Builders of packaging machines, robots and machine tools need a small servo motor for single axes: a self-cooled synchronous motor with built-in position feedback, which drives its load directly. It sits in cramped, wet places. The axis must know its angle at switch-on without a homing run, and the drive must know how hot the winding is. The cable must be able to leave to the front, the rear or either side. No holding brake is needed. Stronger motors of the same cross-section will follow.

This is a middle-priced product: cost counts, but not ahead of torque and life.

The maker is an electric-motor works with machining, press work, winding and assembly, and regular suppliers of castings, forgings, profiles, mouldings, sheet metal, electronics, coatings and catalogue parts.

| Target or limit | Value |
|---|---|
| Volume | 20,000 a year |
| Torque | 1.75 Nm continuous at standstill, 6 Nm peak |
| Speed | 6,000 rpm |
| Supply | drive on 400 V three-phase mains |
| Load on shaft end | 500 N radial at its middle, with 100 N axial either way |
| Bearing life | 15,000 h at top speed under that load |
| Pull on cable connection | 250 N upward |
| Position | absolute within a turn, steps under 0.001° |
| Surroundings | IP65, air to 40 °C, on a metal machine flange |
| Length behind mounting face | 180 mm at most |
| Height over everything | 140 mm at most |
| Mass | 3.0 kg at most |
| Machine seat (IM B5) | 82 mm square, spigot 50 j6 x 2.5 mm, four M6 screws on a 95 mm circle |
| Shaft end | smooth, 14 k6 x 30 mm, M5 centre thread |
| Customer's cable | one M23 quick-lock plug with power, earth, brake pair and one data pair |

**Design reasoning**

## What the shaft load and the torque ask

I put the bearing centres 92 mm apart, with the front one 33.5 mm behind the middle of the shaft end. The front bearing then carries 500 × 125.5 / 92 = 682 N, or about 687 N with its share of the rotor's weight. The rear one carries 180 N.

The rotor can be about 40 mm across inside an 82 mm square. With a 32.2 mm stack, 1.75 Nm needs a shear in the gap of 1.75 / (2π × 0.02025² × 0.0322) = 21 kPa. That is reasonable without a fan if the winding is well coupled to the case.

## Four choices that shape the motor

| Choice | Taken | Alternative | Why it loses |
|---|---|---|---|
| Winding | twelve separately wound teeth, ten poles | distributed winding in thirty slots | the slot pitch at the 41 mm bore is only 4.3 mm, and crossing coils make longer heads |
| Body | extruded tube between two castings | one casting with flange | 0.75° of draft over 84.5 mm is 1.1 mm a side, and every longer motor needs a new die |
| Front bearing | 6304, C = 15.9 kN | 6204, C = 13.5 kN | a steady 100 N pull adds to the 150 N preload: 0.56 × 687 + 1.87 × 250 = 852 N, about 11,000 h at top speed |
| Feedback | optical absolute encoder, 20 bit | resolver | its errors are arc minutes, and it needs more wires than one data pair |

## Torque from a 32 mm stack

Ten poles at 6,000 rpm mean 500 Hz, so the sheets are 0.35 mm thick, 92 to a stack. With 1.0 T at the peak, a pole carries 1.0 × 2/π × 12.9 × 32.2 mm² = 0.26 mWb. A tooth 6.4 mm wide then works at about 1.3 T.

Each tooth has 80 turns of 0.53 mm wire, and four coils in series make a phase. That gives about 0.8 Nm/A, so 1.75 Nm takes 2.2 A. The voltage between lines at top speed is 0.8 × 628 / √3 = 290 V warm and about 320 V cold, below what the drive can supply. Saturation should raise the peak current to about 8.5 A, still to be tested.

Ten magnets sit on flats of the rotor core, between ribs. At top speed each pulls outward with 0.0067 kg × 628² × 0.018 m = 48 N. A 0.3 mm glass bandage takes that at about 8 MPa. The running gap outside it is 0.5 mm. The balancing plates are brass, so they do not short the magnets.

## Getting 110 W out without a fan

The hot copper loses 3 × 2.2² × 3.6 Ω = 52 W at standstill. At top speed I estimate 65 W in copper, 24 W in iron and magnets, and 20 W in seal and bearings. Resin fills the winding heads and slots and joins them to the housing. With an estimated 1.7 W/K from case and machine flange, and 0.5 K/W from winding to case, the winding rises 109 / 1.7 + 65 × 0.5 = 97 K. Class 155 insulation allows 105 K.

The case then stands at 104 °C and the encoder at about 112 °C. I therefore specify an encoder for 115 °C, internal plugs for 150 °C and an FKM cover gasket. A case this hot burns a hand at a touch, so the instructions packed with each motor must tell the machine builder to guard it wherever people can reach. For whoever opens that guard, the housing has a yellow hot-surface sign on one side, and the rating plate on the other is to be printed with the same sign, which isn't in the model yet.

## Holding a steel stator in warm aluminium

The housing is shrunk on with 0.1 mm of interference. At 70 K warm, 74 × 11·10⁻⁶ × 70 = 0.06 mm of that is gone, leaving 0.04 mm. Two 3 mm pins in a tooth's back notch therefore back up the fit. At 6 Nm they would share 6 / 0.0365 = 164 N.

Four M4 tie bolts clamp flange, housing and shield. At only 1 kN each and a friction coefficient of 0.1, the joints hold 4,000 × 0.1 × 0.039 m = 16 Nm. The pull on the connector adds about 240 N to the most loaded bolt.

## One fixed bearing, one sprung

The 6304 is fixed between a shoulder and a clamp in the flange, so most of the shaft grows away from the machine. The rear 6201 slides, pushed forward by three nested wave washers of 50 N each. Their 150 N exceeds the 100 N thrust; two washers would only equal it. An O-ring keeps the sliding ring from creeping.

The highest nominal bending stress is in the 13.6 mm run-out at the shaft end: 500 × 15 / 247 mm³ = 30 MPa.

## Materials and processes

| Pieces | Material | Process | What it asks of the shape |
|---|---|---|---|
| Flange, rear shield, cover | A380 | die casting, machined at the fits | draft, cored masses, 0.4 mm of stock |
| Housing | 6063-T6 | extrusion, sawn and bored | constant section, walls of about 2 to 4 mm |
| Shaft | C45 | turned, hardened under the seal, ground | diameters that fall toward both ends |
| Stator and rotor sheets | M270-35A | stamped and bonded | one tooth a segment in the stator |
| End caps, retaining rings | PPS-GF40 | injection moulding | straight pull |
| Slot liners | PET laminate | die-cut and folded | one blank, three folds |
| Bearing clamp | S355 | stamped | flat |
| Balancing plates | brass C360 | turned from tube | plain ring |
| Connection board | FR4 | etched and drilled | ring over 24 coil pins |
| Cover gasket | FKM | die-cut | flat |
| Hot-surface sign | PET film | die-cut | flat, with the symbol cut out so that the dark paint shows |

Bearings, seal, O-rings, magnets, encoder, connector, plugs and screws are bought.

## One cable, any direction

The angled M23 receptacle swivels through 310°. This covers rear, front and both sides, though one side lies right at the stop. Turned sideways, its mouth is 39.7 mm from the centre, inside the flange's 41 mm.

The phase leads run half round the shield's hub as slack and end in a keyed plug on the connection board. A screened pair goes to the encoder. A PT1000 at the winding head is wired to the encoder, which sends its reading over the same pair. The earth lead has its own screw in the shield. A sleeve on the shield keeps the leads off the shaft.

## Building it and opening it again

1. Wind the teeth, close them with two pegged rings and solder on the board.
2. Warm the housing to 160 °C, slide in the stator and pot it.
3. Fit the front bearing and clamp in the flange, then press in the balanced rotor and fit circlip and seal.
4. Guide the housing over the rotor. Hold the shield, with connector and leads already fitted, 35 mm off, push in two plugs, close it and tighten the tie bolts.
5. Mount the encoder from behind, plug it in, fit the cover and stick on the rating plate and the sign.

Encoder, connector and shield come off for service. A burnt winding means a new housing with stator.

## Check against the brief

| Target | Verdict |
|---|---|
| 20,000 a year | the processes suit it; cycle times for potting and for 12 × 20,000 = 240,000 wound teeth have to be worked out |
| 1.75 Nm, 6 Nm, 6,000 rpm | to be tested; peak torque near top speed is the doubtful corner, whose voltage must first be calculated from the winding's inductance |
| 400 V drive | met on back EMF, about 320 V at worst, when cold; loaded voltage to be tested |
| 500 N and 100 N on the shaft | met for strength: 30 MPa in bending, or 90 MPa with a notch factor of 3, where C45 endures about 250 MPa in rotation |
| 15,000 h | met for fatigue: at the front 34,000 h with thrust toward the motor, and about 16,700 h with a steady 100 N pull, which adds to the preload: 0.56 × 687 + 1.96 × 250 = 875 N; at the rear (6201, C = 6.9 kN) about 17,700 h, from 0.56 × 182 + 1.80 × 150 = 372 N; washer force and grease life to be tested |
| 250 N on the connection | foot screws met, about 310 N on the most loaded with the outlet turned diagonally, against a proof load of 2.9 kN; the bought swivel to be tested |
| Position | met, 360° / 2²⁰ = 0.0003° |
| Winding temperature to drive | met |
| Cable directions | met by the swivel for rear and sides; toward the front, plug and cable have 70 mm before the plane of the machine's face, to be checked against the plug's length and the cable's bend |
| IP65 | to be tested |
| 40 °C air | to be tested; the encoder has only about 3 K in hand, and if the test uses them up, one with a higher rating is needed |
| Length 180 mm | met, 163 mm |
| Height 140 mm | met, 123 mm |
| Mass 3.0 kg | met, 2.75 kg |
| Machine seat, shaft end, plug | met: 82 mm square, 50 j6 x 2.5 mm, four 6.6 mm holes on 95 mm; 14 k6 x 30 mm, M5; M23 quick-lock |
| Longer motors | met: same profile and castings; new shaft, stacks, coils, liners, magnets and tie bolts |
| Middle price | not costed; quotes are needed before release |

The preload that keeps the rotor seated costs life under a steady pull, which is why the front bearing is a 6304. The three washers, still to be measured, may press with no more than 165 N: 0.56 × 687 + 1.94 × 265 = 899 N then leave about 15,400 h at the front, and 391 N about 15,300 h at the rear.

One more point stays open: on a machine flange that takes no heat, the drive has to lower the torque at speed. I still have to work out by how much, and the buyer has yet to say how large and how warm the metal flanges are.

design.py (build123d, millimetres) builds the pieces and their assembly, and ends with product, the parts list, where each made piece names the folder of its shop programs. Its other words: bodies: what moves as one, the first standing still; joins: how the copies of a body hold; joints: a tree, each at 0 in the pose drawn; holds_by: the pair that keeps a setting, or hand, or load; stops: copies that meet at the end of a range; cables: drawn only; order: each copy with the way it comes from, and how far; show: about six seconds of the product at work; stands: false if it is held, hung or bolted down; mounted: what a wall, door or bench holds; carries: the load of its use; yearly: how many are made in a year; spec: the ratings, loads, sizes and flows of such a product; drives: what moves each axis. Part 1 of 2:

FILE: design.py
"""Self-cooled synchronous servo motor: 82 mm flange, short stack, single M23 connector.

Pieces on the motor's axis have z along the shaft, positive toward the output, and y up.
Stations (..._at) are measured along the shaft from the mounting face.
"""
import functools
import math

from build123d import *


# ---- Mounting face: IM B5, similar to DIN 42948; shaft end DIN 748-3
flange_side = 82
flange_corner = 9
flange_t = 8
spigot_d = 50  # j6
spigot_h = 2.5
mount_circle = 95
mount_hole = 6.6
axis_height = flange_side / 2
end_d = 14  # k6
end_len = 30

# ---- Housing profile, which the shield and the cover carry on
half = flange_side / 2
crown_half = 16
shoulder, side_shoulder = (26, 40), (40, 27)  # where the top and the side meet a corner recess
recess_root = (28.5, 28)  # the recess leaves R6 round the mounting hole, for an ISO 4762 M6 head on an ISO 7092 washer
band_half = 16.3
band_step = (1.5, 0.8)  # wide, deep: the band stands proud of the strips beside it
tie = (36, 22.2)
tie_hole = 4.5
tie_len = 96
housing_len = 84.5
stator_d = 74
front_bore = 73
lead_in = 0.5
front_dowel, rear_dowel = (38.3, 12.5), (-38.3, 12.5)  # clock flange and shield on the housing
dowel_d, dowel_len, dowel_in, dowel_slip = 2.5, 8, 5, 2.6  # ISO 2338

# ---- Spigots in the housing, each with an O-ring
register_len = 5.5
register_play = 0.04
cord = 1.5
groove_w = 2
groove_depth = 1.2
groove_from = 1.5
stock = 0.4  # left on the castings where they are machined

# ---- Fixed bearing 6304 with its clamp, lip seal (DIN 3760) and circlip (DIN 471)
# 500 N in the middle of the shaft end puts 687 N on it. With C = 15.9 kN and a steady 100 N pull on top of the preload, that is 16700 h at 6000 rpm.
front_bearing = (20, 52, 15, 30.4)  # bore, outside, width, inner ring
front_bearing_at = -11
collar_at = front_bearing_at - front_bearing[2]
track_d, seal_d, seal_w = 18, 32, 7  # the bearing and the circlip pass clear over the seal's track
track_lead = (16, 1.8)  # diameter and length of the seal's lead-in
seal_at = -1.5  # clear of a hub on the shaft's shoulder; its open side faces outward, so that water presses the lip on
web_d, web_t = 29.5, 1.7
relief_d = 45
shaft_clip = (19, 1.3, 1.2)  # groove diameter, groove width, ring
clip_land = 1.5
clamp_bite = 0.15  # the outer ring stands proud of the hub, so that the clamp bears on it
clamp_d, clamp_t = 68, 2  # the flange's O-ring passes over it
clamp_r, clamp_screws, clamp_boss_r = 30, 3, 3.8
m3_clamp = (2.5, 8.6, 3, 7)  # drill, its depth, thread, its depth
front_hub_r, front_hub_end = 29, collar_at + clamp_bite
flange_pocket_r, flange_floor = 33.4, -4
face_recess = (18.6, 22.4, -6)  # radii and floor of the coring in the spigot
flange_ribs, rib_t = 6, 3

# ---- Rear shield, from its joint face
shield_at = -flange_t - housing_len
shield_len = 43
shield_body = 40.4
ear_t = 4.5
ear_root = (27, 14)  # the ear's corner that lies inside the body
side_draft = 0.75  # die draft
band_rows = [(0, 41, band_half), (21.5, 40, 15.9), (shield_len, 37.9, 15.5)]  # depth, half width, half height
band_slope = 0.18
collar_top, collar_crown = 34, 90
pad_side, pad_root, pad_top = 28, 36, 43
connector_at = -109.5
foot_pitch = 22.6
lead_way, lead_way_from = 19.5, 30
shield_core_r, shield_core_end = 33.8, -37
wall_from, wall_to = -27, -30.5
chamber_d = 53
rear_hub_r, rear_hub_end = 20.1, -11.5
guard_radii, guard_end = (17.4, 19.3), 5  # the hub runs on to the stator as a sleeve, which keeps the leads off the shaft
rear_bearing = (12, 32, 10, 18.4)  # 6201
rear_bearing_at = -105.5
creep_ring = 31.5  # bore of the O-ring in its seat, which keeps the floating ring from creeping
wave_id, wave_od = 26.4, 31.6
waves, wave_t, wave_fitted, wave_press = 3, 0.4, 1.6, 0.2
wave_high = wave_fitted + (waves - 1) * wave_t
wall_hole = 26
window = (12, 5, 23.2)  # long, wide, height above the axis: the encoder leads' way
corner_core = [(25.6, 29, 1.5), (23.8, 38.4, 2.5), (11.6, 38.4, 1.5)]
shield_rib_r, shield_rib_len, shield_rib_h = 27, 18, 21
encoder_boss_h, cover_boss_h, earth_rib_h = 7, 5.5, 14
earth = (24.5, 0)
earth_top, earth_face = -10.5, 8
cover_screws = (24.3, 26)
# Tapped holes as drill, its depth, thread, its depth
m3_pad, m3_cover, m3_encoder, m4_earth = (2.5, 7.4, 3, 6.4), (2.5, 9, 3, 7), (2.5, 8.2, 3, 7), (3.3, 10.5, 4, 8)

# ---- Gasket under the cover
gasket_t = 0.5
gasket_gap = 0.4
gasket_hole = 3.2

# ---- Encoder cover, from its joint face
cover_at = shield_at - shield_len - gasket_gap
rim_t = 4.3
cup_r, cup_len = 27.3, 18.7
ledge_half = 18.8
band_flat = 25  # half width of the band's flat top
tail_rows = [(0, *band_rows[-1][1:]), (10, 35.8, 15.5), (20.2, 32.8, 15.5)]  # depth, half width, half height
tail_end = (26.3, 28.6, 15)
tail_crown = 190
badge_d, cover_len = 13, 27.1
cover_wall = 2.5
cover_room = [(34.9, 13), (32.7, 12.6), (27.4, 12.2)]  # inside the band at its mouth, middle and floor
cover_floor = -22.6
lip_h = 2.4
m3_clear = 3.4

# ---- Stator: twelve wound tooth segments
teeth = 12
sheet_t = 0.35  # thin sheet for 500 Hz at top speed
sheets = 92
stack_len = sheets * sheet_t
stack_at = -41
stack_end = stack_at - stack_len
stack_mid = stack_at - stack_len / 2
stator_bore = 41
shrink_fit = 0.1  # 0.04 of it is left with the housing 70 K warm
tooth_w = 6.4
tooth_tip, tooth_root = 21.9, 32.3
slot_opening = 1.8
tongue = 0.9
back_notch = (3.1, 1)
key_pin_d, key_pin_len, key_pin_r = 3, 4, 36.25  # two pins in one tooth's back notch clock the stator and take its torque
key_pin_hole = 2.98  # H7; it still grips the m6 pin when the housing is warmed for the stator
key_pins_at = (stack_mid + 8, stack_mid - 8)
peg_r, peg_d, peg_len = 34.5, 1.6, 3
peg_crush = 0.09  # the pegs are hexagons, whose corners crush in the round holes
liner_t, liner_radius = 0.2, 0.3
liner_legs = (1.9, 5.25, 10.8)  # reach along the tip and along the yoke from the tooth; the flap, which covers the coil's whole side
liner_from = 22
liner_lap = 2.5  # past each end of the stack, over the end cap's foot
liner_len = stack_len + 2 * liner_lap
flap_angle = 90 + 180 / teeth
coil_x = tooth_w / 2 + liner_t  # the winding lies on the liner
coil_from, coil_to = 22.3, 32
coil_build = (2.1, 4.6)  # room for the winding at the tip and at the root; it would take 93 turns
wire_d, turns, coil_ohms = 0.53, 80, 0.65
cap_foot = liner_lap + 0.2
cap_floor, cap_crown, cap_wall = 4.2, 1.3, 1.1
cap_inner_h, cap_outer_h = 7.3, 9.8
cap_widths = (10.4, 14.4)
cap_pocket, cap_pockets_at = (3.6, 4), (24.6, 29.7)
cap_peg, cap_peg_hole, cap_peg_len = (4, 33.5), 1.2, 1.5  # two pegs locate the cap on the tooth
pin_at, pin_d, pin_len, pin_in = (4, 33.4), 1, 7.5, 3  # two terminal pins a coil, in the rear cap
pin_boss_r, pin_boss_h = 1.35, 8
wrap_turns = 3
ring_radii, ring_t = (34.3, 36.2), 2.5
board_od, board_id, board_t = 72, 43, 1.6
coil_drill = 1.3
board_at = stack_end - cap_outer_h
board_back = board_at - board_t
lead_r = 24.7  # where the sockets and the sensor stand on the board
sensor_d, sensor_len, sensor_angle = 2.4, 5, 105
sensor_pitch, sensor_wire = 1.5, 0.4
potting_front = 10.3
potting_at = board_back - 2  # the resin covers the board and its solder joints
key_at, key_w, key_depth = stack_end - 4, 2, 0.6  # ring groove in the housing, which the resin fills

# ---- Keyed plugs: wide, long, thick; and their contacts: ways, pitch, pin
phase_plug, phase_ways = (14.6, 11, 4.6), (3, 5, 1)  # it passes the connector's channel
encoder_plug = (8, 7, 3.4)  # this and the next pass the shield's window
sensor_plug, sensor_ways = (6, 7, 3.4), (2, 2, 0.5)
plug_key = (1.2, 0.5)
socket_wall, socket_floor, socket_deep = 0.8, 2.4, 0.65  # its depth as a share of the plug's length
tail_play = 0.3  # of soldered pins in the board
phase_socket_at, sensor_socket_at = (0, -lead_r), (3, lead_r)

# ---- Rotor: ten surface magnets
poles = 10
seat_d = 20
seat_fit = 0.05
core_flat = 16.5
magnet_w, magnet_r = 9.4, 19.7
magnet_len = 31.5  # it fits between the plates when the stack comes out short
rib_h = 0.8
light_r, light_d = 13.2, 2.4
bandage_t = 0.3
plate_d, plate_t, plate_edge = 39, 3, 0.3
collar_d = 27
neck_d = 16
stub_d = 11
relief_w, relief_depth = 1.5, 0.2  # run-outs for the grinding wheel
cone_d, cone_len, cone_taper = 10, 10, 0.1
centre_thread = (5, 0.8, 12.5, 17)  # DIN 332-2 DR M5: size, pitch, thread, drilled
rear_thread = (4, 0.7, 11, 14)
centre_mouth, rear_mouth = 8, 6

# ---- Optical encoder, from its seat in the shield
encoder_at = shield_at + wall_to
encoder_d, encoder_len = 37, 28
hub_d, hub_from, hub_to = 14, -1, -14
# The spring plate's ring is riveted to three pads, half way between its tabs. Its six free arcs, 11 long, give 0.5 either way at 10 N.
spring_t, spring_rise, spring_bore, spring_reach = 0.2, 1.5, 30, 25.5
spring_pad, spring_pad_r, rivet_d = (2.8, 5, 1.1), 16.4, 1.4
encoder_nose = 20
encoder_circle, encoder_angles = 22.2, (30, 150, 270)
encoder_base = -11
disc_d, disc_t, track_r, track_marks = 31, 1, 13, 36
emitter_r, emitter_len = 2.3, 5
driver_hole = 9  # through cap and board, to the central screw
sheet_wall = 1.2
scanner_at, chip_r = -15, 10.5
plug_r, plug_at = 10.2, -19  # the plugs' noses

# ---- Rotatable M23 x 1 angled receptacle, from the middle of its foot; z up, barrel toward -x
foot_h, foot_seat = 6, 4.5
foot_head = 4.5  # small heads, which pass the elbow
foot_ring = 21  # bore of the O-ring under the foot
neck_r, neck_h = 13, 10.5
swivel_r, swivel_h, swivel_ring = 10.5, 18, 14
channel_r = 8.5
lug_r, lug_angle, lug_half, nose_half = 14.7, 245, 6, 19
elbow_r, elbow_from, elbow_top = 13.5, 9, 39
barrel_z = 25.1
barrel_root, barrel_len = -23.7, 16
lid_rows = [(0, elbow_r, elbow_from, elbow_top, 4.5, 2.2), (-8, elbow_r, 8.6, elbow_top, 4.5, 2.5),
            (-14.5, 13.4, 8.1, 38.8, 4.5, 4.5), (-19.8, 13.1, 8.7, 38.3, 5, 8),
            (barrel_root, 12.6, 12.8, 37.8, 12, 11)]  # x, half width, bottom, top, lower and upper radius
lid_screws, lid_seat = (4.4, 10.7), 36.3
seam = 0.6
lid_gasket_t = 0.75  # it fills the seam, and the lid's screws squeeze it by a fifth
seam_line = [(16, 35), (7.8, 31.7), (-5.1, 29.5)]  # x, z: where the lid meets the elbow
latch_r, latch_angles = 11, (-24, 24)  # the two pockets in the lid's top
arrow = [(-22.5, -2), (-11.5, 0), (-22.5, 2)]  # shows where the plug's mark goes
barrel_seat = (10.3, 6)  # radius and length in the lid
barrel_groove = (0.7, 2.4, 10.5)  # from, to and floor radius, for the plug's O-ring
thread_from, thread_turns, thread_r, thread_root = 4.7, 6, 11.5, 10.85
insert_at, insert_len = 5, 11
contact_from, contact_to = -13, -37
power_pins = [(5.6, 0.6), (2.3, 5.2), (-2.3, 5.2), (-5.6, 0.6)]  # PE, V, U, W
signal_pins = [(4.6, -3.8), (-4.6, -3.8)]  # brake pair
data_pin, data_pin_d = (0, -5), 4.4  # the data pair in its screen

# ---- Rating plate, leads, sleeve and earth terminal
label_size, label_corner, label_at = (56, 26, 0.15), 2, -50
sign_corners = [(-12.5, -10, 2), (12.5, -10, 2), (0, 11.7, 2)]  # hot-surface sign, on the side across from the rating plate
phase_d, data_d, sensor_lead_d = 1.7, 2, 1.6
loop_r, loop_at, loop_step = 28, -103.7, 1.8  # the phase leads run half round the hub, which is their slack
sleeve_at, sleeve_len, sleeve_bore, sleeve_wall = -118, 7, (5, 2.2), 0.5
terminal_t, terminal_len, washer_t = 0.75, 11, 1.2
earth_bow, data_bow = (14, 24, -98), (29.5, -111.4)  # slack of the earth lead and of the data pair

UP = (Align.CENTER, Align.CENTER, Align.MIN)
DOWN = (Align.CENTER, Align.CENTER, Align.MAX)
AHEAD = (Align.CENTER, Align.MIN, Align.CENTER)
FLIP = Rot(0, 180, 0)


def slope(degrees):
    return math.tan(math.radians(degrees))


def polar(radius, degrees):
    return radius * math.cos(math.radians(degrees)), radius * math.sin(math.radians(degrees))


def pair(x, y):
    return [(x, y), (-x, y)]


def four(x, y):
    return [(x, y), (-x, y), (-x, -y), (x, -y)]


def outline(corners):
    """A face through corners (x, y) or (x, y, radius)."""
    with BuildSketch() as face:
        Polygon(*[c[:2] for c in corners], align=None)
        for radius in sorted({c[2] for c in corners if len(c) > 2 and c[2]}):
            wanted = [Vector(*c[:2]) for c in corners if c[2:] == (radius,)]
            fillet([v for v in face.vertices() if any((v.center() - w).length < 1e-5 for w in wanted)], radius)
    return face.sketch


def symmetric(quarter):
    """The corners of a whole outline from those of its first quadrant, which run from +x to +y."""
    upper = [*quarter, *[(-x, *rest) for x, *rest in reversed(quarter)]]
    return [*upper, *[(x, -y, *rest) for x, y, *rest in reversed(upper)]]


def turned(corners):
    """A solid of revolution about z through corners (r, z) or (r, z, radius)."""
    with BuildPart() as solid:
        with BuildSketch(Plane.XZ):
            add(outline(corners))
        revolve(axis=Axis.Z)
    return solid.part


def drilled(d, depth, thread=0, thread_depth=0):
    """The room of a blind hole from z = 0 downward with its 140 degree point; a thread or a reamed length at its own diameter."""
    mouth = [(thread / 2, 0), (thread / 2, -thread_depth), (d / 2, -thread_depth)] if thread else [(d / 2, 0)]
    return turned([(0, 0), *mouth, (d / 2, -depth), (0, -depth - d / 2 * slope(20))])


def sector(inner, outer, middle, half_angle):
    with BuildSketch() as face:
        Circle(outer)
        Circle(inner, mode=Mode.SUBTRACT)
        Polygon((0, 0), polar(2 * outer, middle - half_angle), polar(2 * outer, middle + half_angle), align=None, mode=Mode.INTERSECT)
    return face.sketch


def cast_spigot(d, root, tip):
    """A spigot as cast, from root to tip along z: stock, draft and a fillet at its root."""
    r, inside = d / 2 + stock, root + math.copysign(1, root - tip)
    return turned([(0, inside), (r + 1, inside), (r + 1, root), (r + abs(tip - root) * slope(1.5), root, 0.7), (r, tip), (0, tip)])


def register_profile(bore, way):
    """(r, z) of a spigot from its root at z = 0 to its tip, with the O-ring's groove and a lead-in."""
    r, floor = (bore - register_play) / 2, bore / 2 - groove_depth
    steps = [(r, 0), (r, groove_from), (floor, groove_from), (floor, groove_from + groove_w), (r, groove_from + groove_w),
             (r, register_len - lead_in), (r - lead_in, register_len)]
    return [(x, way * z) for x, z in steps]


# ================================================================ flange

def clamp_holes():
    return [polar(clamp_r, k * 360 / clamp_screws) for k in range(clamp_screws)]


@functools.cache
def flange_casting():
    front, back = stock, -flange_t - stock
    hub_end, ring_end = front_hub_end - stock, -flange_t - register_len - stock
    web = seal_at - seal_w
    with BuildPart() as casting:
        with BuildSketch(Plane.XY.offset(front)):
            RectangleRounded(flange_side, flange_side, flange_corner)
        extrude(amount=back - front, taper=1.5)
        add(cast_spigot(spigot_d, front, spigot_h + stock))
        add(cast_spigot(front_bore, back, ring_end))
        # pocket between the hub and the rear spigot, with its ribs
        with BuildPart(mode=Mode.SUBTRACT) as pocket:
            add(turned([(front_hub_r + 0.4, flange_floor, 1.5), (flange_pocket_r - 0.5, flange_floor, 1.5), (flange_pocket_r, ring_end), (front_hub_r, ring_end)]))
            with BuildSketch(Plane.XY.offset(flange_floor)):
                with PolarLocations((front_hub_r + flange_pocket_r) / 2, flange_ribs):
                    Rectangle(14, rib_t + 0.3)
            extrude(amount=-flange_t, taper=3, mode=Mode.SUBTRACT)
            fillet(pocket.edges(Select.NEW), 0.8)
        add(turned([(0, ring_end), (front_hub_r, ring_end), (front_hub_r - 0.3, hub_end), (0, hub_end)]))
        with Locations(*[(x, y, hub_end) for x, y in clamp_holes()]):
            Cone(clamp_boss_r, clamp_boss_r + 0.5, flange_floor + 1 - hub_end, align=UP)
        inner, outer, floor = face_recess
        add(turned([(inner - 0.15, spigot_h + stock), (inner + 0.3, floor, 1), (outer - 0.3, floor, 1), (outer + 0.15, spigot_h + stock)]), mode=Mode.SUBTRACT)
        seal_r, web_r, seat_r = seal_d / 2 - stock, web_d / 2 - stock, front_bearing[1] / 2 - stock
        add(turned([(0, spigot_h + stock), (seal_r, spigot_h + stock), (seal_r - 0.3, web + stock, 0.7), (web_r, web + stock), (web_r - 0.15, web - web_t - stock),
                    (relief_d / 2 - stock - 0.15, web - web_t - stock, 0.5), (relief_d / 2 - stock, front_bearing_at - stock),
                    (seat_r - 0.5, front_bearing_at - stock, 0.7), (seat_r, hub_end), (0, hub_end)]), mode=Mode.SUBTRACT)
    return casting.part


def flange_bore():
    """(r, z) of the bearing seat, from the hub's end inward."""
    r, web = front_bearing[1] / 2, seal_at - seal_w
    return [(r + lead_in, front_hub_end), (r, front_hub_end + lead_in), (r, front_bearing_at), (relief_d / 2, front_bearing_at), (relief_d / 2, web - web_t),
            (web_d / 2, web - web_t), (web_d / 2, web)]


def make_flange():
    far = flange_side
    with BuildPart() as flange:
        add(flange_casting())
        # mounting face, spigot and seal seat
        add(turned([(0, spigot_h), (spigot_d / 2 - lead_in, spigot_h), (spigot_d / 2, spigot_h - lead_in), (spigot_d / 2, 0),
                    (far, 0), (far, 5), (0, 5)]), mode=Mode.SUBTRACT)
        add(turned([(0, spigot_h), (seal_d / 2 + 0.3, spigot_h), (seal_d / 2, spigot_h - 0.8), (seal_d / 2, seal_at - seal_w),
                    (0, seal_at - seal_w)]), mode=Mode.SUBTRACT)
        # joint face, rear spigot and bearing seat
        spigot = [(r, z - flange_t) for r, z in register_profile(front_bore, -1)]
        inside = flange_pocket_r - 0.2  # leaves 1.7 of boss outside the clamp screws
        add(turned([(far, -flange_t), *spigot, (inside, spigot[-1][1]), (inside, front_hub_end), (0, front_hub_end), (0, -30), (far, -30)]), mode=Mode.SUBTRACT)
        add(turned([(0, front_hub_end), *flange_bore(), (0, seal_at - seal_w)]), mode=Mode.SUBTRACT)
        with PolarLocations(mount_circle / 2, 4, 45):
            Hole(mount_hole / 2)
        with Locations(*four(*tie)):
            Hole(2)  # M4
        with Locations(Pos(*front_dowel, -flange_t) * FLIP):
            add(drilled(dowel_slip, dowel_len - dowel_in + 1), mode=Mode.SUBTRACT)
        with Locations(*[Pos(x, y, front_hub_end) * FLIP for x, y in clamp_holes()]):
            add(drilled(*m3_clamp), mode=Mode.SUBTRACT)
    return flange.part


def make_bearing_clamp():
    with BuildPart() as clamp:
        with BuildSketch():
            Circle(clamp_d / 2)
            Circle(relief_d / 2, mode=Mode.SUBTRACT)
            with Locations(*clamp_holes()):
                Circle(m3_clear / 2, mode=Mode.SUBTRACT)
        extrude(amount=clamp_t)
    return clamp.part


# ================================================================ housing

def housing_corners():
    wide, deep = band_step
    return symmetric([(half, band_half, 1.2), (half - deep, band_half + wide, 1.2), (*side_shoulder, 1),
                      (*recess_root, 1), (*shoulder, 1), (crown_half, half, 60)])


def housing_channels():
    """The profile's screw channels; the tie bolts use the four at the sides."""
    return [*four(*tie), *four(*tie[::-1])]


def housing_bore():
    """(r, z) from the rear end to the front end, which is at z = 0."""
    rear, front, step = stator_d / 2, front_bore / 2, stack_at + flange_t
    return [(rear + 0.4, -housing_len), (rear, 1 - housing_len), (rear, step), (front, step), (front, -1), (front + 0.4, 0)]


def make_housing():
    with BuildPart() as housing:
        with BuildSketch():
            add(outline(housing_corners()))
            with Locations(*housing_channels()):
                Circle(tie_hole / 2, mode=Mode.SUBTRACT)
        extrude(amount=-housing_len)
        add(turned([(0, -housing_len), *housing_bore(), (0, 0)]), mode=Mode.SUBTRACT)
        with Locations((0, 0, key_at + flange_t)):
            Cylinder(stator_d / 2 + key_depth, key_w, align=DOWN, mode=Mode.SUBTRACT)
        with Locations(Pos(*front_dowel, 0), Pos(*rear_dowel, -housing_len) * FLIP):
            add(drilled(dowel_d - 0.2, dowel_in + 1.5, dowel_d, dowel_in + 0.5), mode=Mode.SUBTRACT)  # reamed H7
        with Locations(*[Location((half, 0, station + flange_t), (0, 90, 0)) for station in key_pins_at]):
            Hole(key_pin_hole / 2, half - key_pin_r)  # reamed H7; the rating plate covers them
    return housing.part


# ================================================================ rear shield

def flank(y, depth):
    """Half width of the slanted flank at height y, so deep behind the shield's joint face."""
    lean = (recess_root[0] - shoulder[0]) / (shoulder[1] - recess_root[1])
    return shoulder[0] + lean * (shoulder[1] - y) - depth * slope(side_draft)


def band_root(depth, wide, high):
    """Where the band's sloping top runs into the flank."""
    y = high + band_slope * (wide - flank(high, depth))
    return flank(y, depth), y


def shield_section(depth, wide, high):
    drop = depth * slope(side_draft)
    return outline(symmetric([(wide, high, 1.2), (*band_root(depth, wide, high), 1.2),
                              (flank(shoulder[1] - drop, depth), shoulder[1] - drop, 1.2), (crown_half, half - drop, 60)]))


def collar_cut(z):
    """What is missing above and below the crowned collar, behind z."""
    edge = collar_crown + 0.1
    ring = turned([(edge, z, 2), (edge + 20, z), (edge + 20, z - 12), (edge - 12 * slope(2), z - 12)])
    with BuildPart() as cut:
        with Locations((0, collar_top - collar_crown)):
            add(ring)
        with Locations((0, collar_top + 5, z)):
            Box(flange_side, 35, 30, mode=Mode.INTERSECT)
        mirror(about=Plane.XZ)
    return cut.part


@functools.cache
def shield_skin():
    rows = [(-stock, *band_rows[0][1:]), band_rows[1], (shield_len + stock, *band_rows[2][1:])]
    wide, deep = band_step
    with BuildPart() as skin:
        for depth, band_wide, band_high in rows:
            with BuildSketch(Plane.XY.offset(-depth)):
                add(shield_section(max(depth, 0), band_wide, band_high))
        loft()
        add(collar_cut(-shield_body), mode=Mode.SUBTRACT)
        steps = skin.faces().filter_by(Plane.XY).filter_by_position(Axis.Z, -shield_body - 0.01, -shield_body + 0.01)
        fillet([e for f in steps for e in f.edges() if abs(e.center().Y) > collar_top - 2.5 and e.geom_type != GeomType.CIRCLE], 1)
        # ears under the tie bolts
        with BuildPart() as ear:
            with BuildSketch(Plane.XY.offset(stock)):
                add(outline([ear_root, (half - deep, ear_root[1]), (half - deep, band_half + wide), (*side_shoulder, 1), (ear_root[0], recess_root[1] + 0.1)]))
            extrude(amount=-ear_t - stock, taper=1.5)
            fillet(ear.edges().group_by(Axis.Z)[0], 0.4)
            mirror(about=Plane.XZ)
            mirror(about=Plane.YZ)
        roots = skin.edges().filter_by_position(Axis.Z, -ear_t - 0.01, -ear_t + 0.01)
        fillet([e for e in roots if abs(e.center().X) < recess_root[0] + 2 and abs(e.center().Y) > tie[1]], 0.8)  # the ears blend into the flanks
    return skin.part


@functools.cache
def shield_front_core():
    """The room that the die's front half forms: lead chamber, bearing seat and corner corings."""
    tip, cup = register_len + stock, chamber_d / 2 + 2.8
    seat, floor = rear_bearing[1] / 2 - stock, rear_bearing_at - shield_at - rear_bearing[2] - wave_high + stock
    with BuildPart() as core:
        add(turned([(0, tip), (shield_core_r, tip), (shield_core_r - 1, shield_core_end, 1.2), (cup + 0.5, shield_core_end, 1.2), (cup, wall_from, 1.2),
                    (rear_hub_r, wall_from, 1.5), (guard_radii[1], guard_end, 0.6), (guard_radii[0], guard_end, 0.6),
                    (guard_radii[0] - 0.5, rear_hub_end, 0.5), (seat, rear_hub_end), (seat - 0.5, floor, 0.7),
                    (wall_hole / 2 - stock, floor), (wall_hole / 2 - stock - 0.3, wall_to - stock), (0, wall_to - stock)]))
        with BuildSketch(Plane.XY.offset(shield_core_end)):
            with PolarLocations(shield_rib_r, len(encoder_angles), encoder_angles[0]):
                Rectangle(shield_rib_len, rib_t + 0.8)
        extrude(amount=shield_rib_h, taper=2, mode=Mode.SUBTRACT)
        fillet(core.edges(Select.NEW), 0.8)
        with Locations(*[(*polar(encoder_circle, a), wall_from) for a in encoder_angles]):
            Cone(3.9, 3.5, encoder_boss_h, align=UP, mode=Mode.SUBTRACT)
        fillet(core.edges(Select.NEW), 0.5)
        with Locations(*[(x, y, shield_core_end) for x, y in four(*cover_screws)]):
            Cone(3.7, 3.5, cover_boss_h, align=UP, mode=Mode.SUBTRACT)
        with Locations((*earth, wall_from)):
            Cone(4.4, earth_face / 2 - 0.1, earth_top + stock - wall_from, align=UP, mode=Mode.SUBTRACT)
        with BuildSketch(Plane.XY.offset(wall_from)):
            with Locations((earth[0] - 3.5, 0)):
                Rectangle(7, 5.5)
        extrude(amount=earth_rib_h, taper=2, mode=Mode.SUBTRACT)
        with BuildSketch(Plane.XY.offset(wall_from + 2)):
            with Locations((0, window[2])):
                SlotOverall(window[0] + 0.4, window[1] + 0.4)
        extrude(amount=wall_to - stock - wall_from - 2, taper=4)
        with BuildPart() as corner:
            with BuildSketch(Plane.XY.offset(stock + 1)):
                add(outline(corner_core))
            extrude(amount=shield_core_end - stock - 1, dir=(0, 0, 1), taper=1.1)
            fillet(corner.edges().group_by(Axis.Z)[0], 0.6)
            mirror(about=Plane.XZ)
            mirror(about=Plane.YZ)
    return core.part


@functools.cache
def shield_casting():
    tip, pad_z = register_len + stock, connector_at - shield_at
    with BuildPart() as casting:
        add(shield_skin())
        add(cast_spigot(stator_d, stock, tip))
        with BuildSketch(Plane((0, pad_root, pad_z), z_dir=(0, 1, 0))):
            RectangleRounded(pad_side + 0.5, pad_side + 0.5, 3)
        extrude(amount=pad_top + stock - pad_root, taper=2)
        fillet(casting.edges(Select.NEW), 0.5)
        add(shield_front_core(), mode=Mode.SUBTRACT)
        add(turned([(0, wall_to - stock), (chamber_d / 2 - stock - 0.5, wall_to - stock, 0.7),
                    (chamber_d / 2 - stock, -shield_len - stock), (0, -shield_len - stock)]), mode=Mode.SUBTRACT)
        add(shield_slide_core(), mode=Mode.SUBTRACT)
    return casting.part


def shield_slide_core():
    """What the die's slide cores in the connector's pad: the leads' way, and a lead for each screw."""
    top = pad_top + stock
    with BuildPart() as core:
        with Locations(Location((0, lead_way_from, connector_at - shield_at), (-90, 0, 0))):
            Cone(lead_way / 2 - 0.6, lead_way / 2, top - lead_way_from, align=UP)
        with Locations(*[Location((x, top, z), (-90, 0, 0)) for x, z in foot_holes()]):
            Cone(m3_pad[0] / 2 - 0.25, m3_pad[0] / 2, 6.5, align=DOWN)
    return core.part


def shield_bore():
    """(r, z) of the rear bearing's seat, from the hub's end inward."""
    r, floor = rear_bearing[1] / 2 + 0.01, rear_bearing_at - shield_at - rear_bearing[2] - wave_high
    return [(r + lead_in, rear_hub_end), (r, rear_hub_end - lead_in), (r, floor), (wall_hole / 2, floor), (wall_hole / 2, wall_to)]


def creep_groove():
    """Floor radius, from and to of the O-ring's groove in the rear bearing's seat."""
    middle = rear_bearing_at - shield_at - rear_bearing[2] / 2
    return rear_bearing[1] / 2 + groove_depth, middle + groove_w / 2, middle - groove_w / 2


def foot_holes():
    """(x, z) of the connector's screws on the pad."""
    return [(x, connector_at - shield_at + z) for x, z in four(foot_pitch / 2, foot_pitch / 2)]


def make_rear_shield():
    far = flange_side
    with BuildPart() as shield:
        add(shield_casting())
        # joint face, spigot and bearing seat
        add(turned([(far, 0), *register_profile(stator_d, 1), (0, register_len), (0, 10), (far, 10)]), mode=Mode.SUBTRACT)
        add(turned([(0, rear_hub_end), *shield_bore(), (0, wall_to)]), mode=Mode.SUBTRACT)
        floor, start, stop = creep_groove()
        add(turned([(0, start), (floor, start), (floor, stop), (0, stop)]), mode=Mode.SUBTRACT)
        # cover face and encoder seat
        r = chamber_d / 2
        add(turned([(0, wall_to), (r, wall_to), (r, lead_in - shield_len), (r + lead_in, -shield_len), (far, -shield_len), (far, -50), (0, -50)]), mode=Mode.SUBTRACT)
        with Locations((0, pad_top, connector_at - shield_at)):
            Box(40, 2, 40, align=(Align.CENTER, Align.MIN, Align.CENTER), mode=Mode.SUBTRACT)
        with Locations(*[(x, y, -ear_t / 2) for x, y in four(*tie)]):
            Cylinder(tie_hole / 2, ear_t + 1, mode=Mode.SUBTRACT)
        with Locations(rear_dowel):
            add(drilled(dowel_slip, dowel_len - dowel_in + 1), mode=Mode.SUBTRACT)
        with Locations((*earth, earth_top)):
            Cylinder(earth_face / 2, 2, align=UP, mode=Mode.SUBTRACT)
            add(drilled(*m4_earth), mode=Mode.SUBTRACT)
        with Locations(*[Location((x, pad_top, z), (-90, 0, 0)) for x, z in foot_holes()]):
            add(drilled(*m3_pad), mode=Mode.SUBTRACT)
        with Locations(*[Location((x, y, -shield_len), (180, 0, 0)) for x, y in four(*cover_screws)]):
            add(drilled(*m3_cover), mode=Mode.SUBTRACT)
        with Locations(*[Location((*polar(encoder_circle, a), wall_to), (180, 0, 0)) for a in encoder_angles]):
            add(drilled(*m3_encoder), mode=Mode.SUBTRACT)
    return shield.part


# ================================================================ encoder cover

@functools.cache
def cover_core():
    """The room inside the cover."""
    top, floor, r = lip_h + stock, cover_wall - cup_len, cup_r - cover_wall
    with BuildPart() as core:
        for z, (wide, high) in zip((top, (top + cover_floor) / 2, cover_floor), cover_room):
            with BuildSketch(Plane.XY.offset(z)):
                RectangleRounded(2 * wide, 2 * high, 2)
        loft()
        fillet(core.faces().sort_by(Axis.Z)[0].edges(), 1.5)
        add(turned([(0, top), (r, top), (r - 0.8, floor, 1.5), (0, floor)]))
    return core.part


def cover_pins():
    """The cored screw holes."""
    with BuildPart() as pins:
        with Locations(*[(x, y, -rim_t) for x, y in four(*cover_screws)]):
            Cone(m3_clear / 2, m3_clear / 2 + 0.25, rim_t + stock, align=UP)
    return pins.part


def band_section(wide, high):
    return outline(symmetric([(wide, high, 1.2), (band_flat, high + band_slope * (wide - band_flat))]))


def cover_rim():
    """The crowned rim, and the ledge that carries its flanks on to the cup's end."""
    with BuildPart() as rim:
        with BuildSketch(Plane.XY.offset(stock)) as face:
            add(outline(symmetric([(flank(y, shield_len), y) for y in (band_half / 2, collar_top + 2)])))
            for way in (1, -1):
                with Locations((0, way * (collar_top - collar_crown))):
                    Circle(collar_crown, mode=Mode.INTERSECT)
            fillet([v for v in face.vertices() if min(abs(v.X), abs(v.Y)) > ledge_half], 1.5)
        extrude(amount=-cup_len - stock, taper=1)
        with BuildSketch(Plane.YZ):
            add(outline([(ledge_half, -rim_t, 1.5), (ledge_half - 0.6, -cover_len), (half, -cover_len), (half, -rim_t)]))
            mirror(about=Plane.YZ)
        extrude(amount=half, both=True, mode=Mode.SUBTRACT)
        fillet([e for e in rim.edges() if e.bounding_box().max.Z < 0.01 - rim_t and abs(e.center().Y) > band_half and (abs(e.center().X) > 1 or abs(e.center().Y) > cup_r)
                and e.center().Z > 0.01 - cup_len], 0.8)
    return rim.part


@functools.cache
def cover_casting():
    with BuildPart() as casting:
        for depth, wide, high in tail_rows:
            with BuildSketch(Plane.XY.offset(-depth if depth else stock)):
                add(band_section(wide, high))
        loft()
        with BuildPart() as tail:
            for depth, wide, high in (tail_rows[-1], tail_end):
                with BuildSketch(Plane.XY.offset(-depth)):
                    add(band_section(wide, high))
            loft()
            with Locations(Location((0, 0, tail_crown - tail_end[0] + 0.05), (90, 0, 0))):
                Cylinder(tail_crown, flange_side, mode=Mode.INTERSECT)
            fillet(tail.faces().sort_by(Axis.Z)[0].edges(), 1)
        add(cover_rim())
        add(turned([(0, -1), (cup_r + 1.4, -1), (cup_r + 1.4, -rim_t), (cup_r, -rim_t, 1.2), (cup_r - 0.4, -cup_len, 1.5), (0, -cup_len)]))
        roots = casting.edges().filter_by_position(Axis.Z, -cup_len - 0.01, -cup_len + 0.01).filter_by_position(Axis.Y, -ledge_half, ledge_half)
        fillet(roots.group_by(SortBy.LENGTH)[-1], 0.8)  # where the band leaves the cup's end
        with Locations((0, 0, -cover_len)):
            Cone(badge_d / 2, badge_d / 2 + 1, 2, align=UP)
        add(cast_spigot(chamber_d, stock, lip_h + stock))
        add(cover_core(), mode=Mode.SUBTRACT)
        add(cover_pins(), mode=Mode.SUBTRACT)
    return casting.part


def lip_profile():
    r = chamber_d / 2 - 0.05
    return [(r - 0.4, lip_h), (r, lip_h - 0.4), (r, 0)]


def make_cover():
    with BuildPart() as cover:
        add(cover_casting())
        add(turned([(0, lip_h), *lip_profile(), (flange_side, 0), (flange_side, 5), (0, 5)]), mode=Mode.SUBTRACT)
    return cover.part


# ================================================================ gasket and label

def cover_gasket_shape():
    with BuildSketch() as gasket:
        depth, wide, high = band_rows[-1]
        root_x, root_y = band_root(depth, wide, high)
        add(outline(symmetric([(wide - 0.2, high - 0.2, 1.2), (root_x - 0.2, root_y - 0.2, 1.2), (flank(collar_top, depth) - 0.2, collar_top)])))
        for way in (1, -1):
            with Locations((0, way * (collar_top - 0.2 - collar_crown))):
                Circle(collar_crown, mode=Mode.INTERSECT)
        Circle(chamber_d / 2 + 0.2, mode=Mode.SUBTRACT)
        with Locations(*four(*cover_screws)):
            Circle(gasket_hole / 2, mode=Mode.SUBTRACT)
    return gasket.sketch


def make_cover_gasket():
    with BuildPart() as gasket:
        extrude(cover_gasket_shape(), amount=gasket_t, dir=(0, 0, 1))
    return gasket.part


def make_rating_plate():
    with BuildPart() as label:
        with BuildSketch():
            RectangleRounded(*label_size[:2], label_corner)
        extrude(amount=label_size[2])
    return label.part


def make_hot_surface_sign():
    """Its symbol, waves over a surface as in ISO 7010 W017, is cut out, so that the housing's dark paint shows in it."""
    wave = [(0.6 * math.sin(math.radians(45 * k)), 0.75 * k - 4.5) for k in range(9)]
    with BuildPart() as sign:
        with BuildSketch():
            add(outline(sign_corners))
            with Locations((0, -6.5)):
                Rectangle(13, 1.2, mode=Mode.SUBTRACT)
            with Locations((-3, 0), (0, 0), (3, 0)):
                Polygon(*[(x + 0.5, y) for x, y in wave], *[(x - 0.5, y) for x, y in reversed(wave)], align=None, mode=Mode.SUBTRACT)
        extrude(amount=label_size[2], dir=(0, 0, 1))
    return sign.part


# ================================================================ stator; a tooth points down the y axis toward the shaft

def tooth_shape():
    pitch, outer, bore = 360 / teeth, (stator_d + shrink_fit) / 2, stator_bore / 2
    right, left = 90 - pitch / 2, 90 + pitch / 2
    root = tooth_root / math.cos(math.radians(pitch / 2))
    vee = math.degrees(tongue / outer)
    tip = right + math.degrees(slot_opening / 2 / bore)
    notch_w, notch_deep = back_notch
    notch_y = math.sqrt(outer**2 - (notch_w / 2) ** 2)

    def side(way, edge, tip_angle):
        return [(way * notch_w / 2, outer - notch_deep), (way * notch_w / 2, notch_y)], [
            polar(outer, edge), polar((outer + root) / 2, edge - vee), polar(root, edge), (way * tooth_w / 2, tooth_root), (way * tooth_w / 2, tooth_tip),
            polar(bore + 0.8, tip_angle), polar(bore, tip_angle)]

    with BuildSketch() as tooth:
        with BuildLine():
            sides = [side(1, right, tip), side(-1, left, 180 - tip)]
            for notch, flank_points in sides:
                Line(*notch)
                RadiusArc(notch[1], flank_points[0], math.copysign(outer, notch[1][0]))
                Polyline(*flank_points)
            Line(sides[0][0][0], sides[1][0][0])
            ThreePointArc(sides[0][1][-1], (0, bore), sides[1][1][-1])
        make_face()
        with Locations((0, peg_r)):
            Circle(peg_d / 2, mode=Mode.SUBTRACT)
        with Locations(*pair(*cap_peg)):
            Circle(cap_peg_hole / 2, mode=Mode.SUBTRACT)
    return tooth.sketch


def make_stator_lamination():
    with BuildPart() as lamination:
        extrude(tooth_shape(), amount=sheet_t, dir=(0, 0, 1))
    return lamination.part


def liner_path():
    """Corners of the liner's outer face, from the tooth's tip round to the flap's end."""
    x = tooth_w / 2
    knee = (x + liner_legs[1], tooth_root)
    flap = polar(liner_legs[2], -flap_angle)
    return [(x + liner_legs[0], liner_from), (x, liner_from), (x, tooth_root), knee, (knee[0] + flap[0], knee[1] + flap[1])]


def make_slot_liner():
    with BuildPart() as liner:
        with BuildSketch():
            with BuildLine():
                FilletPolyline(*liner_path(), radius=liner_radius + liner_t)
                offset(amount=liner_t, side=Side.RIGHT)
            make_face()
        extrude(amount=liner_len / 2, both=True)
    return liner.part


@functools.cache
def make_end_cap():
    """Pegged to the tooth's end at z = 0. Its foot carries the slot's outline on, and the liners lap over it."""
    inner, outer = liner_from - cap_wall, tooth_root + cap_wall
    with BuildPart() as cap:
        with BuildSketch():
            for wide, start, stop in ((cap_widths[0], inner, liner_from), (tooth_w, liner_from, tooth_root), (cap_widths[1], tooth_root, outer)):
                with Locations((0, (start + stop) / 2)):
                    Rectangle(wide, stop - start)
            with Locations(*pair(*pin_at)):
                Circle(pin_boss_r)
            with Locations(*pair(tooth_w / 2 + 4, tooth_root - 1)):
                Rectangle(8, 2, mode=Mode.SUBTRACT)
        extrude(amount=cap_foot)
        # above the liners: two walls, and the crown that the wire turns over
        for wide, start, stop, high, corner in ((cap_widths[0], inner, liner_from + liner_t, cap_inner_h, 1.5), (cap_widths[1], tooth_root - liner_t, outer, cap_outer_h, 0.6)):
            with BuildPart() as wall:
                with BuildSketch(Plane.XY.offset(cap_foot)):
                    with Locations((0, (start + stop) / 2)):
                        Rectangle(wide, stop - start)
                extrude(amount=high - cap_foot, taper=0.6)
                fillet(wall.edges().filter_by(Axis.Y).group_by(Axis.Z)[-1], corner)
        with BuildSketch(Plane.XZ.offset(-liner_from)):
            add(outline([(-coil_x, cap_foot), (coil_x, cap_foot), (coil_x, cap_floor, cap_crown), (-coil_x, cap_floor, cap_crown)]))
        extrude(amount=tooth_root - liner_from, dir=(0, 1, 0))
        # bosses for the terminal pins, with room above them for the wire's wrap
        with Locations(*[(x, y, cap_foot) for x, y in pair(*pin_at)]):
            Cone(pin_boss_r, pin_boss_r - 0.05, pin_boss_h - cap_foot, align=UP)
        with Locations(*[(x, y, pin_boss_h) for x, y in pair(*pin_at)]):
            Box(2 * pin_boss_r + 0.1, 4, cap_outer_h, align=UP, mode=Mode.SUBTRACT)
            Cylinder(pin_d / 2, pin_in, align=DOWN, mode=Mode.SUBTRACT)
        with BuildSketch():
            with Locations(*[(0, y) for y in cap_pockets_at]):
                RectangleRounded(*cap_pocket, 0.6)
        extrude(amount=cap_foot, mode=Mode.SUBTRACT)
        with Locations(*pair(*cap_peg)):
            Cone(cap_peg_hole / 2 - 0.1, cap_peg_hole / 2 - 0.02, cap_peg_len, align=DOWN)
    return cap.part


def make_terminal_pin():
    """Barbed where it is pressed in, and pointed to find the board's hole."""
    r, barb, top = pin_d / 2, pin_d / 2 + 0.04, pin_len - pin_in
    return turned([(0, -pin_in), (r - 0.15, -pin_in), (barb, 0.4 - pin_in), (barb, -0.1), (r, 0), (r, top - 0.8), (0.15, top), (0, top)])


@functools.cache
def make_coil():
    """The winding, with its two ends wrapped round the terminal pins, toward -z."""
    long, wrap_at, wrap_r = stack_len + 2 * cap_floor, -stack_len / 2 - pin_boss_h, pin_d / 2 + 0.02
    with BuildPart() as coil:
        for y, build in zip((coil_from, coil_to), coil_build):
            with BuildSketch(Plane.XZ.offset(-y)):
                RectangleRounded(2 * (coil_x + build), long + 2 * build, cap_crown + build)
        loft()
        with Locations(*[Location((x, y, wrap_at - 0.3), (90, 0, 0)) for x, y in pair(*pin_at)]):
            Cylinder(wire_d / 2, 2.5, align=UP)
        with Locations(*[(x, y, wrap_at) for x, y in pair(*pin_at)]):
            Cylinder(wrap_r + wire_d, wrap_turns * wire_d, align=DOWN)
            Cylinder(wrap_r, wrap_turns * wire_d, align=DOWN, mode=Mode.SUBTRACT)
        with BuildSketch(Plane.XZ):
            RectangleRounded(2 * coil_x, long, cap_crown)
        extrude(amount=-stator_d, mode=Mode.SUBTRACT)
    return coil.part


def coil_pads():
    """(x, y) of all terminal pins."""
    radius, spread = math.hypot(*pin_at), math.degrees(math.atan2(*pin_at))
    return [polar(radius, 90 + k * 360 / teeth + way * spread) for k in range(teeth) for way in (-1, 1)]


@functools.cache
def make_retaining_ring():
    inner, outer = ring_radii
    with BuildPart() as ring:
        with BuildSketch():
            Circle(outer)
            Circle(inner, mode=Mode.SUBTRACT)
            with PolarLocations(peg_r, teeth):
                Circle(peg_d / 2 + 0.2)
            with Locations(*coil_pads()):
                Circle(pin_boss_r + 0.1, mode=Mode.SUBTRACT)
        extrude(amount=ring_t)
        with BuildSketch():
            with PolarLocations(peg_r, teeth):
                RegularPolygon((peg_d + peg_crush) / 2, 6)
        extrude(amount=-peg_len)
        chamfer(ring.edges().group_by(Axis.Z)[0], 0.25)
    return ring.part


def row(ways, pitch):
    return [(k - (ways - 1) / 2) * pitch for k in range(ways)]


def socket_pads(place, contacts):
    return [(place[0] + x, place[1]) for x in row(*contacts[:2])]


def sensor_pads():
    return [polar(lead_r + off, sensor_angle) for off in row(2, sensor_pitch)]


def make_connection_board():
    with BuildPart() as board:
        with BuildSketch():
            Circle(board_od / 2)
            Circle(board_id / 2, mode=Mode.SUBTRACT)
            with Locations(*coil_pads()):
                Circle(coil_drill / 2, mode=Mode.SUBTRACT)
            for pads, pin in ((socket_pads(phase_socket_at, phase_ways), phase_ways[2]), (socket_pads(sensor_socket_at, sensor_ways), sensor_ways[2]), (sensor_pads(), sensor_wire)):
                with Locations(*pads):
                    Circle((pin + tail_play) / 2, mode=Mode.SUBTRACT)
        extrude(amount=board_t)
    return board.part


def make_temperature_sensor():
    """Stands on the board, between two winding heads."""
    with BuildPart() as sensor:
        Cylinder(sensor_d / 2, sensor_len, align=UP)
        fillet(sensor.edges().sort_by(Axis.Z)[-1], 1)
        with Locations(*[(x, 0) for x in row(2, sensor_pitch)]):
            Cylinder(sensor_wire / 2, board_t + 0.8, align=DOWN)
    return sensor.part


def crimp_plug(size):
    """Its nose is at y = 0, and its wires leave toward +y."""
    wide, long, thick = size
    with BuildPart() as plug:
        Box(*size, align=AHEAD)
        chamfer(plug.edges().group_by(Axis.Y)[0], 0.3)
        with Locations((wide / 5, 0.3, -(thick + plug_key[1]) / 2)):
            Box(plug_key[0], long - 0.3, plug_key[1], align=AHEAD)  # key and latch
    return plug.part


def socket_shell(size):
    wide, long, thick = size
    with BuildPart() as shell:
        with Locations((0, -socket_floor, -plug_key[1] / 2)):
            Box(wide + 2 * socket_wall, socket_floor + socket_deep * long, thick + plug_key[1] + 2 * socket_wall, align=AHEAD)
    return shell.part


def board_socket(size, contacts):
    ways, pitch, pin = contacts
    with BuildPart() as socket:
        add(socket_shell(size))
        add(crimp_plug(size), mode=Mode.SUBTRACT)
        with Locations(*[Location((x, -socket_floor, 0), (90, 0, 0)) for x in row(ways, pitch)]):
            Cylinder(pin / 2, board_t + 0.8, align=UP)
    return socket.part


def make_phase_socket():
    return board_socket(phase_plug, phase_ways)


def make_sensor_socket():
    return board_socket(sensor_plug, sensor_ways)


def make_phase_plug():
    return crimp_plug(phase_plug)


def make_sensor_plug():
    return crimp_plug(sensor_plug)


tooth_turns = [Rot(0, 0, k * 360 / teeth) for k in range(teeth)]
cap_places = [Pos(0, 0, stack_at), Pos(0, 0, stack_end) * FLIP]
pin_places = [turn * cap_places[1] * Pos(x, y, pin_boss_h) for turn in tooth_turns for x, y in pair(*pin_at)]
key_pin_places = [Location((key_pin_r, 0, station), (0, 90, 0)) for station in key_pins_at]
sensor_place = Rot(0, 0, sensor_angle) * Pos(lead_r, 0, board_at)
phase_socket_place, sensor_socket_place = (Location((*place, board_back - socket_floor), (-90, 0, 0)) for place in (phase_socket_at, sensor_socket_at))


def make_potting():
    """Resin, cast under vacuum round both winding heads and the board, and through the slots and back notches; origin in the middle of the stack."""
    middle, inner, end, film = Pos(0, 0, -stack_mid), stator_bore / 2 + 0.1, stack_len / 2, 0.03
    front, rear, back = front_bore / 2 - film, stator_d / 2 - film, potting_at - stack_mid
    key_from, key_to = key_at - stack_mid - film, key_at - key_w - stack_mid + film
    *_, (knee_x, knee_y), (flap_x, flap_y) = liner_path()
    with BuildPart() as wound:  # the room of one wound tooth
        with BuildSketch():
            Polygon((flap_x + film, flap_y - 0.1), (knee_x + film, knee_y), (-knee_x - film, knee_y), (-flap_x - film, flap_y - 0.1), align=None)
        extrude(amount=end + cap_foot, both=True)
        add([middle * place * make_end_cap() for place in cap_places])
        add(make_coil())
        with Locations(*[middle * place for place in pin_places[:2]]):
            Cylinder(pin_d / 2 + 0.05, pin_len - pin_in, align=UP)
    with BuildPart() as potting:
        add(turned([(inner, end), (front, end), (front, end + potting_front), (inner, end + potting_front)]))
        add(turned([(inner, -end), (inner, back), (rear, back), (rear, key_to), (rear + key_depth, key_to), (rear + key_depth, key_from), (rear, key_from), (rear, -end)]))
        with PolarLocations((inner + tooth_root) / 2 + 0.3, teeth, 180 / teeth):
            Box(tooth_root - inner + 0.4, slot_opening - 0.1, stack_len)
        with PolarLocations((stator_d - back_notch[1]) / 2, teeth):
            Box(back_notch[1] - 0.2, back_notch[0] - 0.1, stack_len)
        with Locations(*[middle * place for place in key_pin_places]):
            Cylinder(key_pin_d / 2 - 0.01, key_pin_len, align=UP, mode=Mode.SUBTRACT)
        add(middle * sensor_place * make_temperature_sensor(), mode=Mode.SUBTRACT)
        for place, size, contacts in ((phase_socket_place, phase_plug, phase_ways), (sensor_socket_place, sensor_plug, sensor_ways)):
            add(middle * place * board_socket(size, contacts), mode=Mode.SUBTRACT)
        with BuildSketch(Plane.XY.offset(board_at - stack_mid)):
            Circle(board_od / 2)
            Circle(board_id / 2, mode=Mode.SUBTRACT)
        extrude(amount=-board_t, mode=Mode.SUBTRACT)
        add([middle * place * make_retaining_ring() for place in cap_places], mode=Mode.SUBTRACT)
        add([turn * wound.part for turn in tooth_turns], mode=Mode.SUBTRACT)
    return Part([potting.solids().sort_by(SortBy.VOLUME)[-1]])


# ================================================================ rotor

plate_at = stack_at + plate_t
seat_end = stack_end - plate_t
cone_at = encoder_at + hub_from
shaft_rear = cone_at - cone_len


def shaft_profile():
    """(r, z) from the output end to the encoder's cone, before the grooves. The k5 and k6 seats are 0.01 over."""
    end, front, collar, seat = (end_d + 0.01) / 2, (front_bearing[0] + 0.01) / 2, collar_d / 2, (seat_d + seat_fit) / 2
    neck, rear, stub, cone = neck_d / 2, (rear_bearing[0] + 0.01) / 2, stub_d / 2, cone_d / 2
    rear_end, land_end = rear_bearing_at - rear_bearing[2], front_bearing_at + shaft_clip[1] + clip_land
    return [(end - lead_in, end_len), (end, end_len - lead_in), (end, 0),
            (track_lead[0] / 2, 0), (track_d / 2, -track_lead[1]), (track_d / 2, land_end + 1.5), (front, land_end), (front, collar_at),
            (collar - lead_in, collar_at), (collar, collar_at - lead_in), (collar, plate_at),
            (seat, plate_at), (seat, seat_end), (seat - lead_in, seat_end - 1.5),
            (neck, seat_end - 4), (neck, rear_bearing_at + 0.3), (neck - 0.3, rear_bearing_at),
            (rear, rear_bearing_at), (rear, rear_end), (stub, rear_end - 1.5), (stub, cone_at + 1.5),
            (cone, cone_at + 0.5), (cone, cone_at), (cone - cone_len * cone_taper / 2, shaft_rear)]


def shaft_grooves():
    """Floor diameter, from, to: the circlip's groove and the three run-outs."""
    under = 2 * relief_depth
    return [(shaft_clip[0], front_bearing_at, front_bearing_at + shaft_clip[1]), (end_d - under, 0, relief_w),
            (front_bearing[0] - under, collar_at, collar_at + relief_w), (rear_bearing[0] - under, rear_bearing_at - relief_w, rear_bearing_at)]


def make_shaft():
    with BuildPart() as shaft:
        add(turned([(0, end_len), *shaft_profile(), (0, shaft_rear)]))
        for floor, start, stop in shaft_grooves():
            add(turned([(floor / 2, start), (collar_d, start), (collar_d, stop), (floor / 2, stop)]), mode=Mode.SUBTRACT)
        for (size, pitch, thread, depth), mouth, place in ((centre_thread, centre_mouth, Pos(0, 0, end_len)), (rear_thread, rear_mouth, Pos(0, 0, shaft_rear) * FLIP)):
            with Locations(place):
                add(drilled(size - pitch, depth, size, thread), mode=Mode.SUBTRACT)
                Cone(0, mouth / 2, mouth / 2 / slope(30), align=DOWN, mode=Mode.SUBTRACT)  # 60 degree centre
    return shaft.part

def rotor_corners():
    x = magnet_w / 2 + 0.05
    pocket = [(x, core_flat + rib_h), (x, core_flat), (-x, core_flat), (-x, core_flat + rib_h)]
    return [polar(math.hypot(px, py), math.degrees(math.atan2(py, px)) + k * 360 / poles) for k in range(poles) for px, py in pocket]


def make_rotor_lamination():
    with BuildPart() as lamination:
        with BuildSketch():
            add(outline(rotor_corners()))
            Circle(seat_d / 2, mode=Mode.SUBTRACT)
            with PolarLocations(light_r, poles, 90):
                Circle(light_d / 2, mode=Mode.SUBTRACT)
        extrude(amount=sheet_t)
    return lamination.part


def make_magnet():
    with BuildPart() as magnet:
        with BuildSketch():
            with Locations((0, core_flat)):
                Rectangle(magnet_w, magnet_r, align=(Align.CENTER, Align.MIN))
            Circle(magnet_r, mode=Mode.INTERSECT)
        extrude(amount=-magnet_len)
    return magnet.part


def make_bandage():
    with BuildPart() as bandage:
        Cylinder(magnet_r + bandage_t, stack_len)
        Hole(magnet_r)
    return bandage.part


def make_balancing_plate():
    with BuildPart() as plate:
        Cylinder(plate_d / 2, plate_t, align=UP)
        Hole(seat_d / 2)
        chamfer(plate.edges().filter_by(GeomType.CIRCLE), plate_edge)
    return plate.part


# ================================================================ encoder (bought)

rivet_places = [Rot(0, 0, a + 180 / len(encoder_angles)) * Pos(spring_pad_r, 0) for a in encoder_angles]
encoder_plug_place, sensor_plug_place = (Rot(0, 0, turn) * Pos(0, plug_r, plug_at) for turn in (0, -90))


def make_encoder_body():
    r, bore, face = encoder_d / 2, hub_d / 2 + 0.03, -spring_rise - spring_t - spring_pad[2]
    with BuildPart() as body:
        add(turned([(bore, hub_from), (encoder_nose / 2, hub_from), (encoder_nose / 2, face), (r, face),
                    (r, scanner_at), (r - 1.5, scanner_at), (r - 1.5, encoder_base), (bore, encoder_base)]))
        with Locations((0, -track_r, encoder_base)):
            Cylinder(emitter_r, emitter_len, align=UP, mode=Mode.SUBTRACT)
        with Locations(*[Pos(0, 0, face) * place for place in rivet_places]):
            Box(*spring_pad, align=UP)
            Cylinder(rivet_d / 2, spring_pad[2] + spring_t, align=UP)
        with Locations(*[Pos(0, 0, -spring_rise) * place for place in rivet_places]):
            Cylinder(0.8 * rivet_d, 0.4, align=UP)  # rivet heads
    return body.part


def make_encoder_emitter():
    with BuildPart() as emitter:
        Cylinder(emitter_r, emitter_len, align=UP)
        fillet(emitter.edges().sort_by(Axis.Z)[0], 1.8)
    return emitter.part


def make_encoder_hub():
    r, deep = hub_d / 2, cone_len + 0.5
    return turned([(cone_d / 2, hub_from), (r, hub_from), (r, hub_to), (2.15, hub_to), (2.15, hub_from - deep), ((cone_d - deep * cone_taper) / 2, hub_from - deep)])


def make_code_disc():
    with BuildPart() as disc:
        with BuildSketch():
            Circle(disc_d / 2)
            Circle(hub_d / 2, mode=Mode.SUBTRACT)
            with PolarLocations(track_r, track_marks):
                Rectangle(3, 1, mode=Mode.SUBTRACT)  # code track
        extrude(amount=-disc_t)
    return disc.part


def make_encoder_board():
    with BuildPart() as board:
        with BuildSketch():
            Circle(encoder_d / 2 - sheet_wall)
            Circle(driver_hole / 2, mode=Mode.SUBTRACT)
        extrude(amount=-board_t)
        with Locations((0, -track_r, 0)):
            Box(7, 5, 1.2, align=UP)  # light receiver
        with Locations((0, 0, -board_t)):
            with PolarLocations(chip_r, 3, 160, 210):
                Box(6, 6, 1.2, align=DOWN)  # interpolator, memory and line driver
        for place, size in ((encoder_plug_place, encoder_plug), (sensor_plug_place, sensor_plug)):
            with Locations(Pos(0, 0, -scanner_at) * place):
                add(socket_shell(size))
                add(crimp_plug(size), mode=Mode.SUBTRACT)
    return board.part


def make_encoder_cap():
    r = encoder_d / 2
    with BuildPart() as cap:
        add(turned([(r - sheet_wall, scanner_at), (r, scanner_at), (r, -encoder_len, 1.5), (driver_hole / 2, -encoder_len),
                    (driver_hole / 2, sheet_wall - encoder_len), (r - sheet_wall, sheet_wall - encoder_len)]))
        for place, (wide, _, thick) in ((encoder_plug_place, encoder_plug), (sensor_plug_place, sensor_plug)):
            with Locations(place):
                Box(wide + 1, r, thick + 1.6, align=AHEAD, mode=Mode.SUBTRACT)
    return cap.part


def make_spring_plate():
    r = encoder_d / 2 + 0.3
    with BuildPart() as plate:
        add(turned([(spring_bore / 2, -spring_rise), (r - spring_t, -spring_rise), (r - spring_t, 0), (spring_reach, 0), (spring_reach, -spring_t),
                    (r, -spring_t), (r, -spring_rise - spring_t), (spring_bore / 2, -spring_rise - spring_t)]))
        with BuildSketch():
            Circle(r - 1)
            with PolarLocations(encoder_circle - 3, len(encoder_angles), encoder_angles[0]):
                RectangleRounded(12, 7, 3)
            with PolarLocations(encoder_circle, len(encoder_angles), encoder_angles[0]):
                Circle(1.6, mode=Mode.SUBTRACT)
            with Locations(*rivet_places):
                Circle(rivet_d / 2, mode=Mode.SUBTRACT)
        extrude(amount=-3, mode=Mode.INTERSECT)
    return plate.part


def make_encoder_plug():
    return crimp_plug(encoder_plug)


# ================================================================ connector (bought)

BARREL = Plane((barrel_root, 0, barrel_z), (0, 1, 0), (-1, 0, 0))


def make_connector_foot():
    with BuildPart() as foot:
        with BuildSketch():
            RectangleRounded(pad_side, pad_side, 2.7)
        extrude(amount=foot_h)
        fillet(foot.edges().group_by(Axis.Z)[-1], 0.6)
        fillet(foot.edges().group_by(Axis.Z)[0], 0.3)
        groove = swivel_r - groove_depth + 0.05
        add(turned([(0, 0), (neck_r, 0), (neck_r, neck_h), (swivel_r, neck_h), (swivel_r, swivel_ring - 1), (groove, swivel_ring - 1), (groove, swivel_ring + 1),
                    (swivel_r, swivel_ring + 1), (swivel_r, swivel_h - 1), (swivel_r + 0.5, swivel_h - 1), (swivel_r, swivel_h), (0, swivel_h)]))
        extrude(sector(neck_r - 0.5, lug_r, lug_angle, lug_half), amount=elbow_from - 0.2, dir=(0, 0, 1))  # swivel stop
        Hole(channel_r)
        with BuildSketch():
            Circle((foot_ring + cord + groove_w) / 2)
            Circle((foot_ring + cord - groove_w) / 2, mode=Mode.SUBTRACT)
        extrude(amount=groove_depth, mode=Mode.SUBTRACT)
        with Locations(*[(x, y, foot_seat) for x, y in four(foot_pitch / 2, foot_pitch / 2)]):
            Cylinder(foot_head / 2 + 0.5, neck_h, align=UP, mode=Mode.SUBTRACT)
            Hole(1.6)
    return foot.part
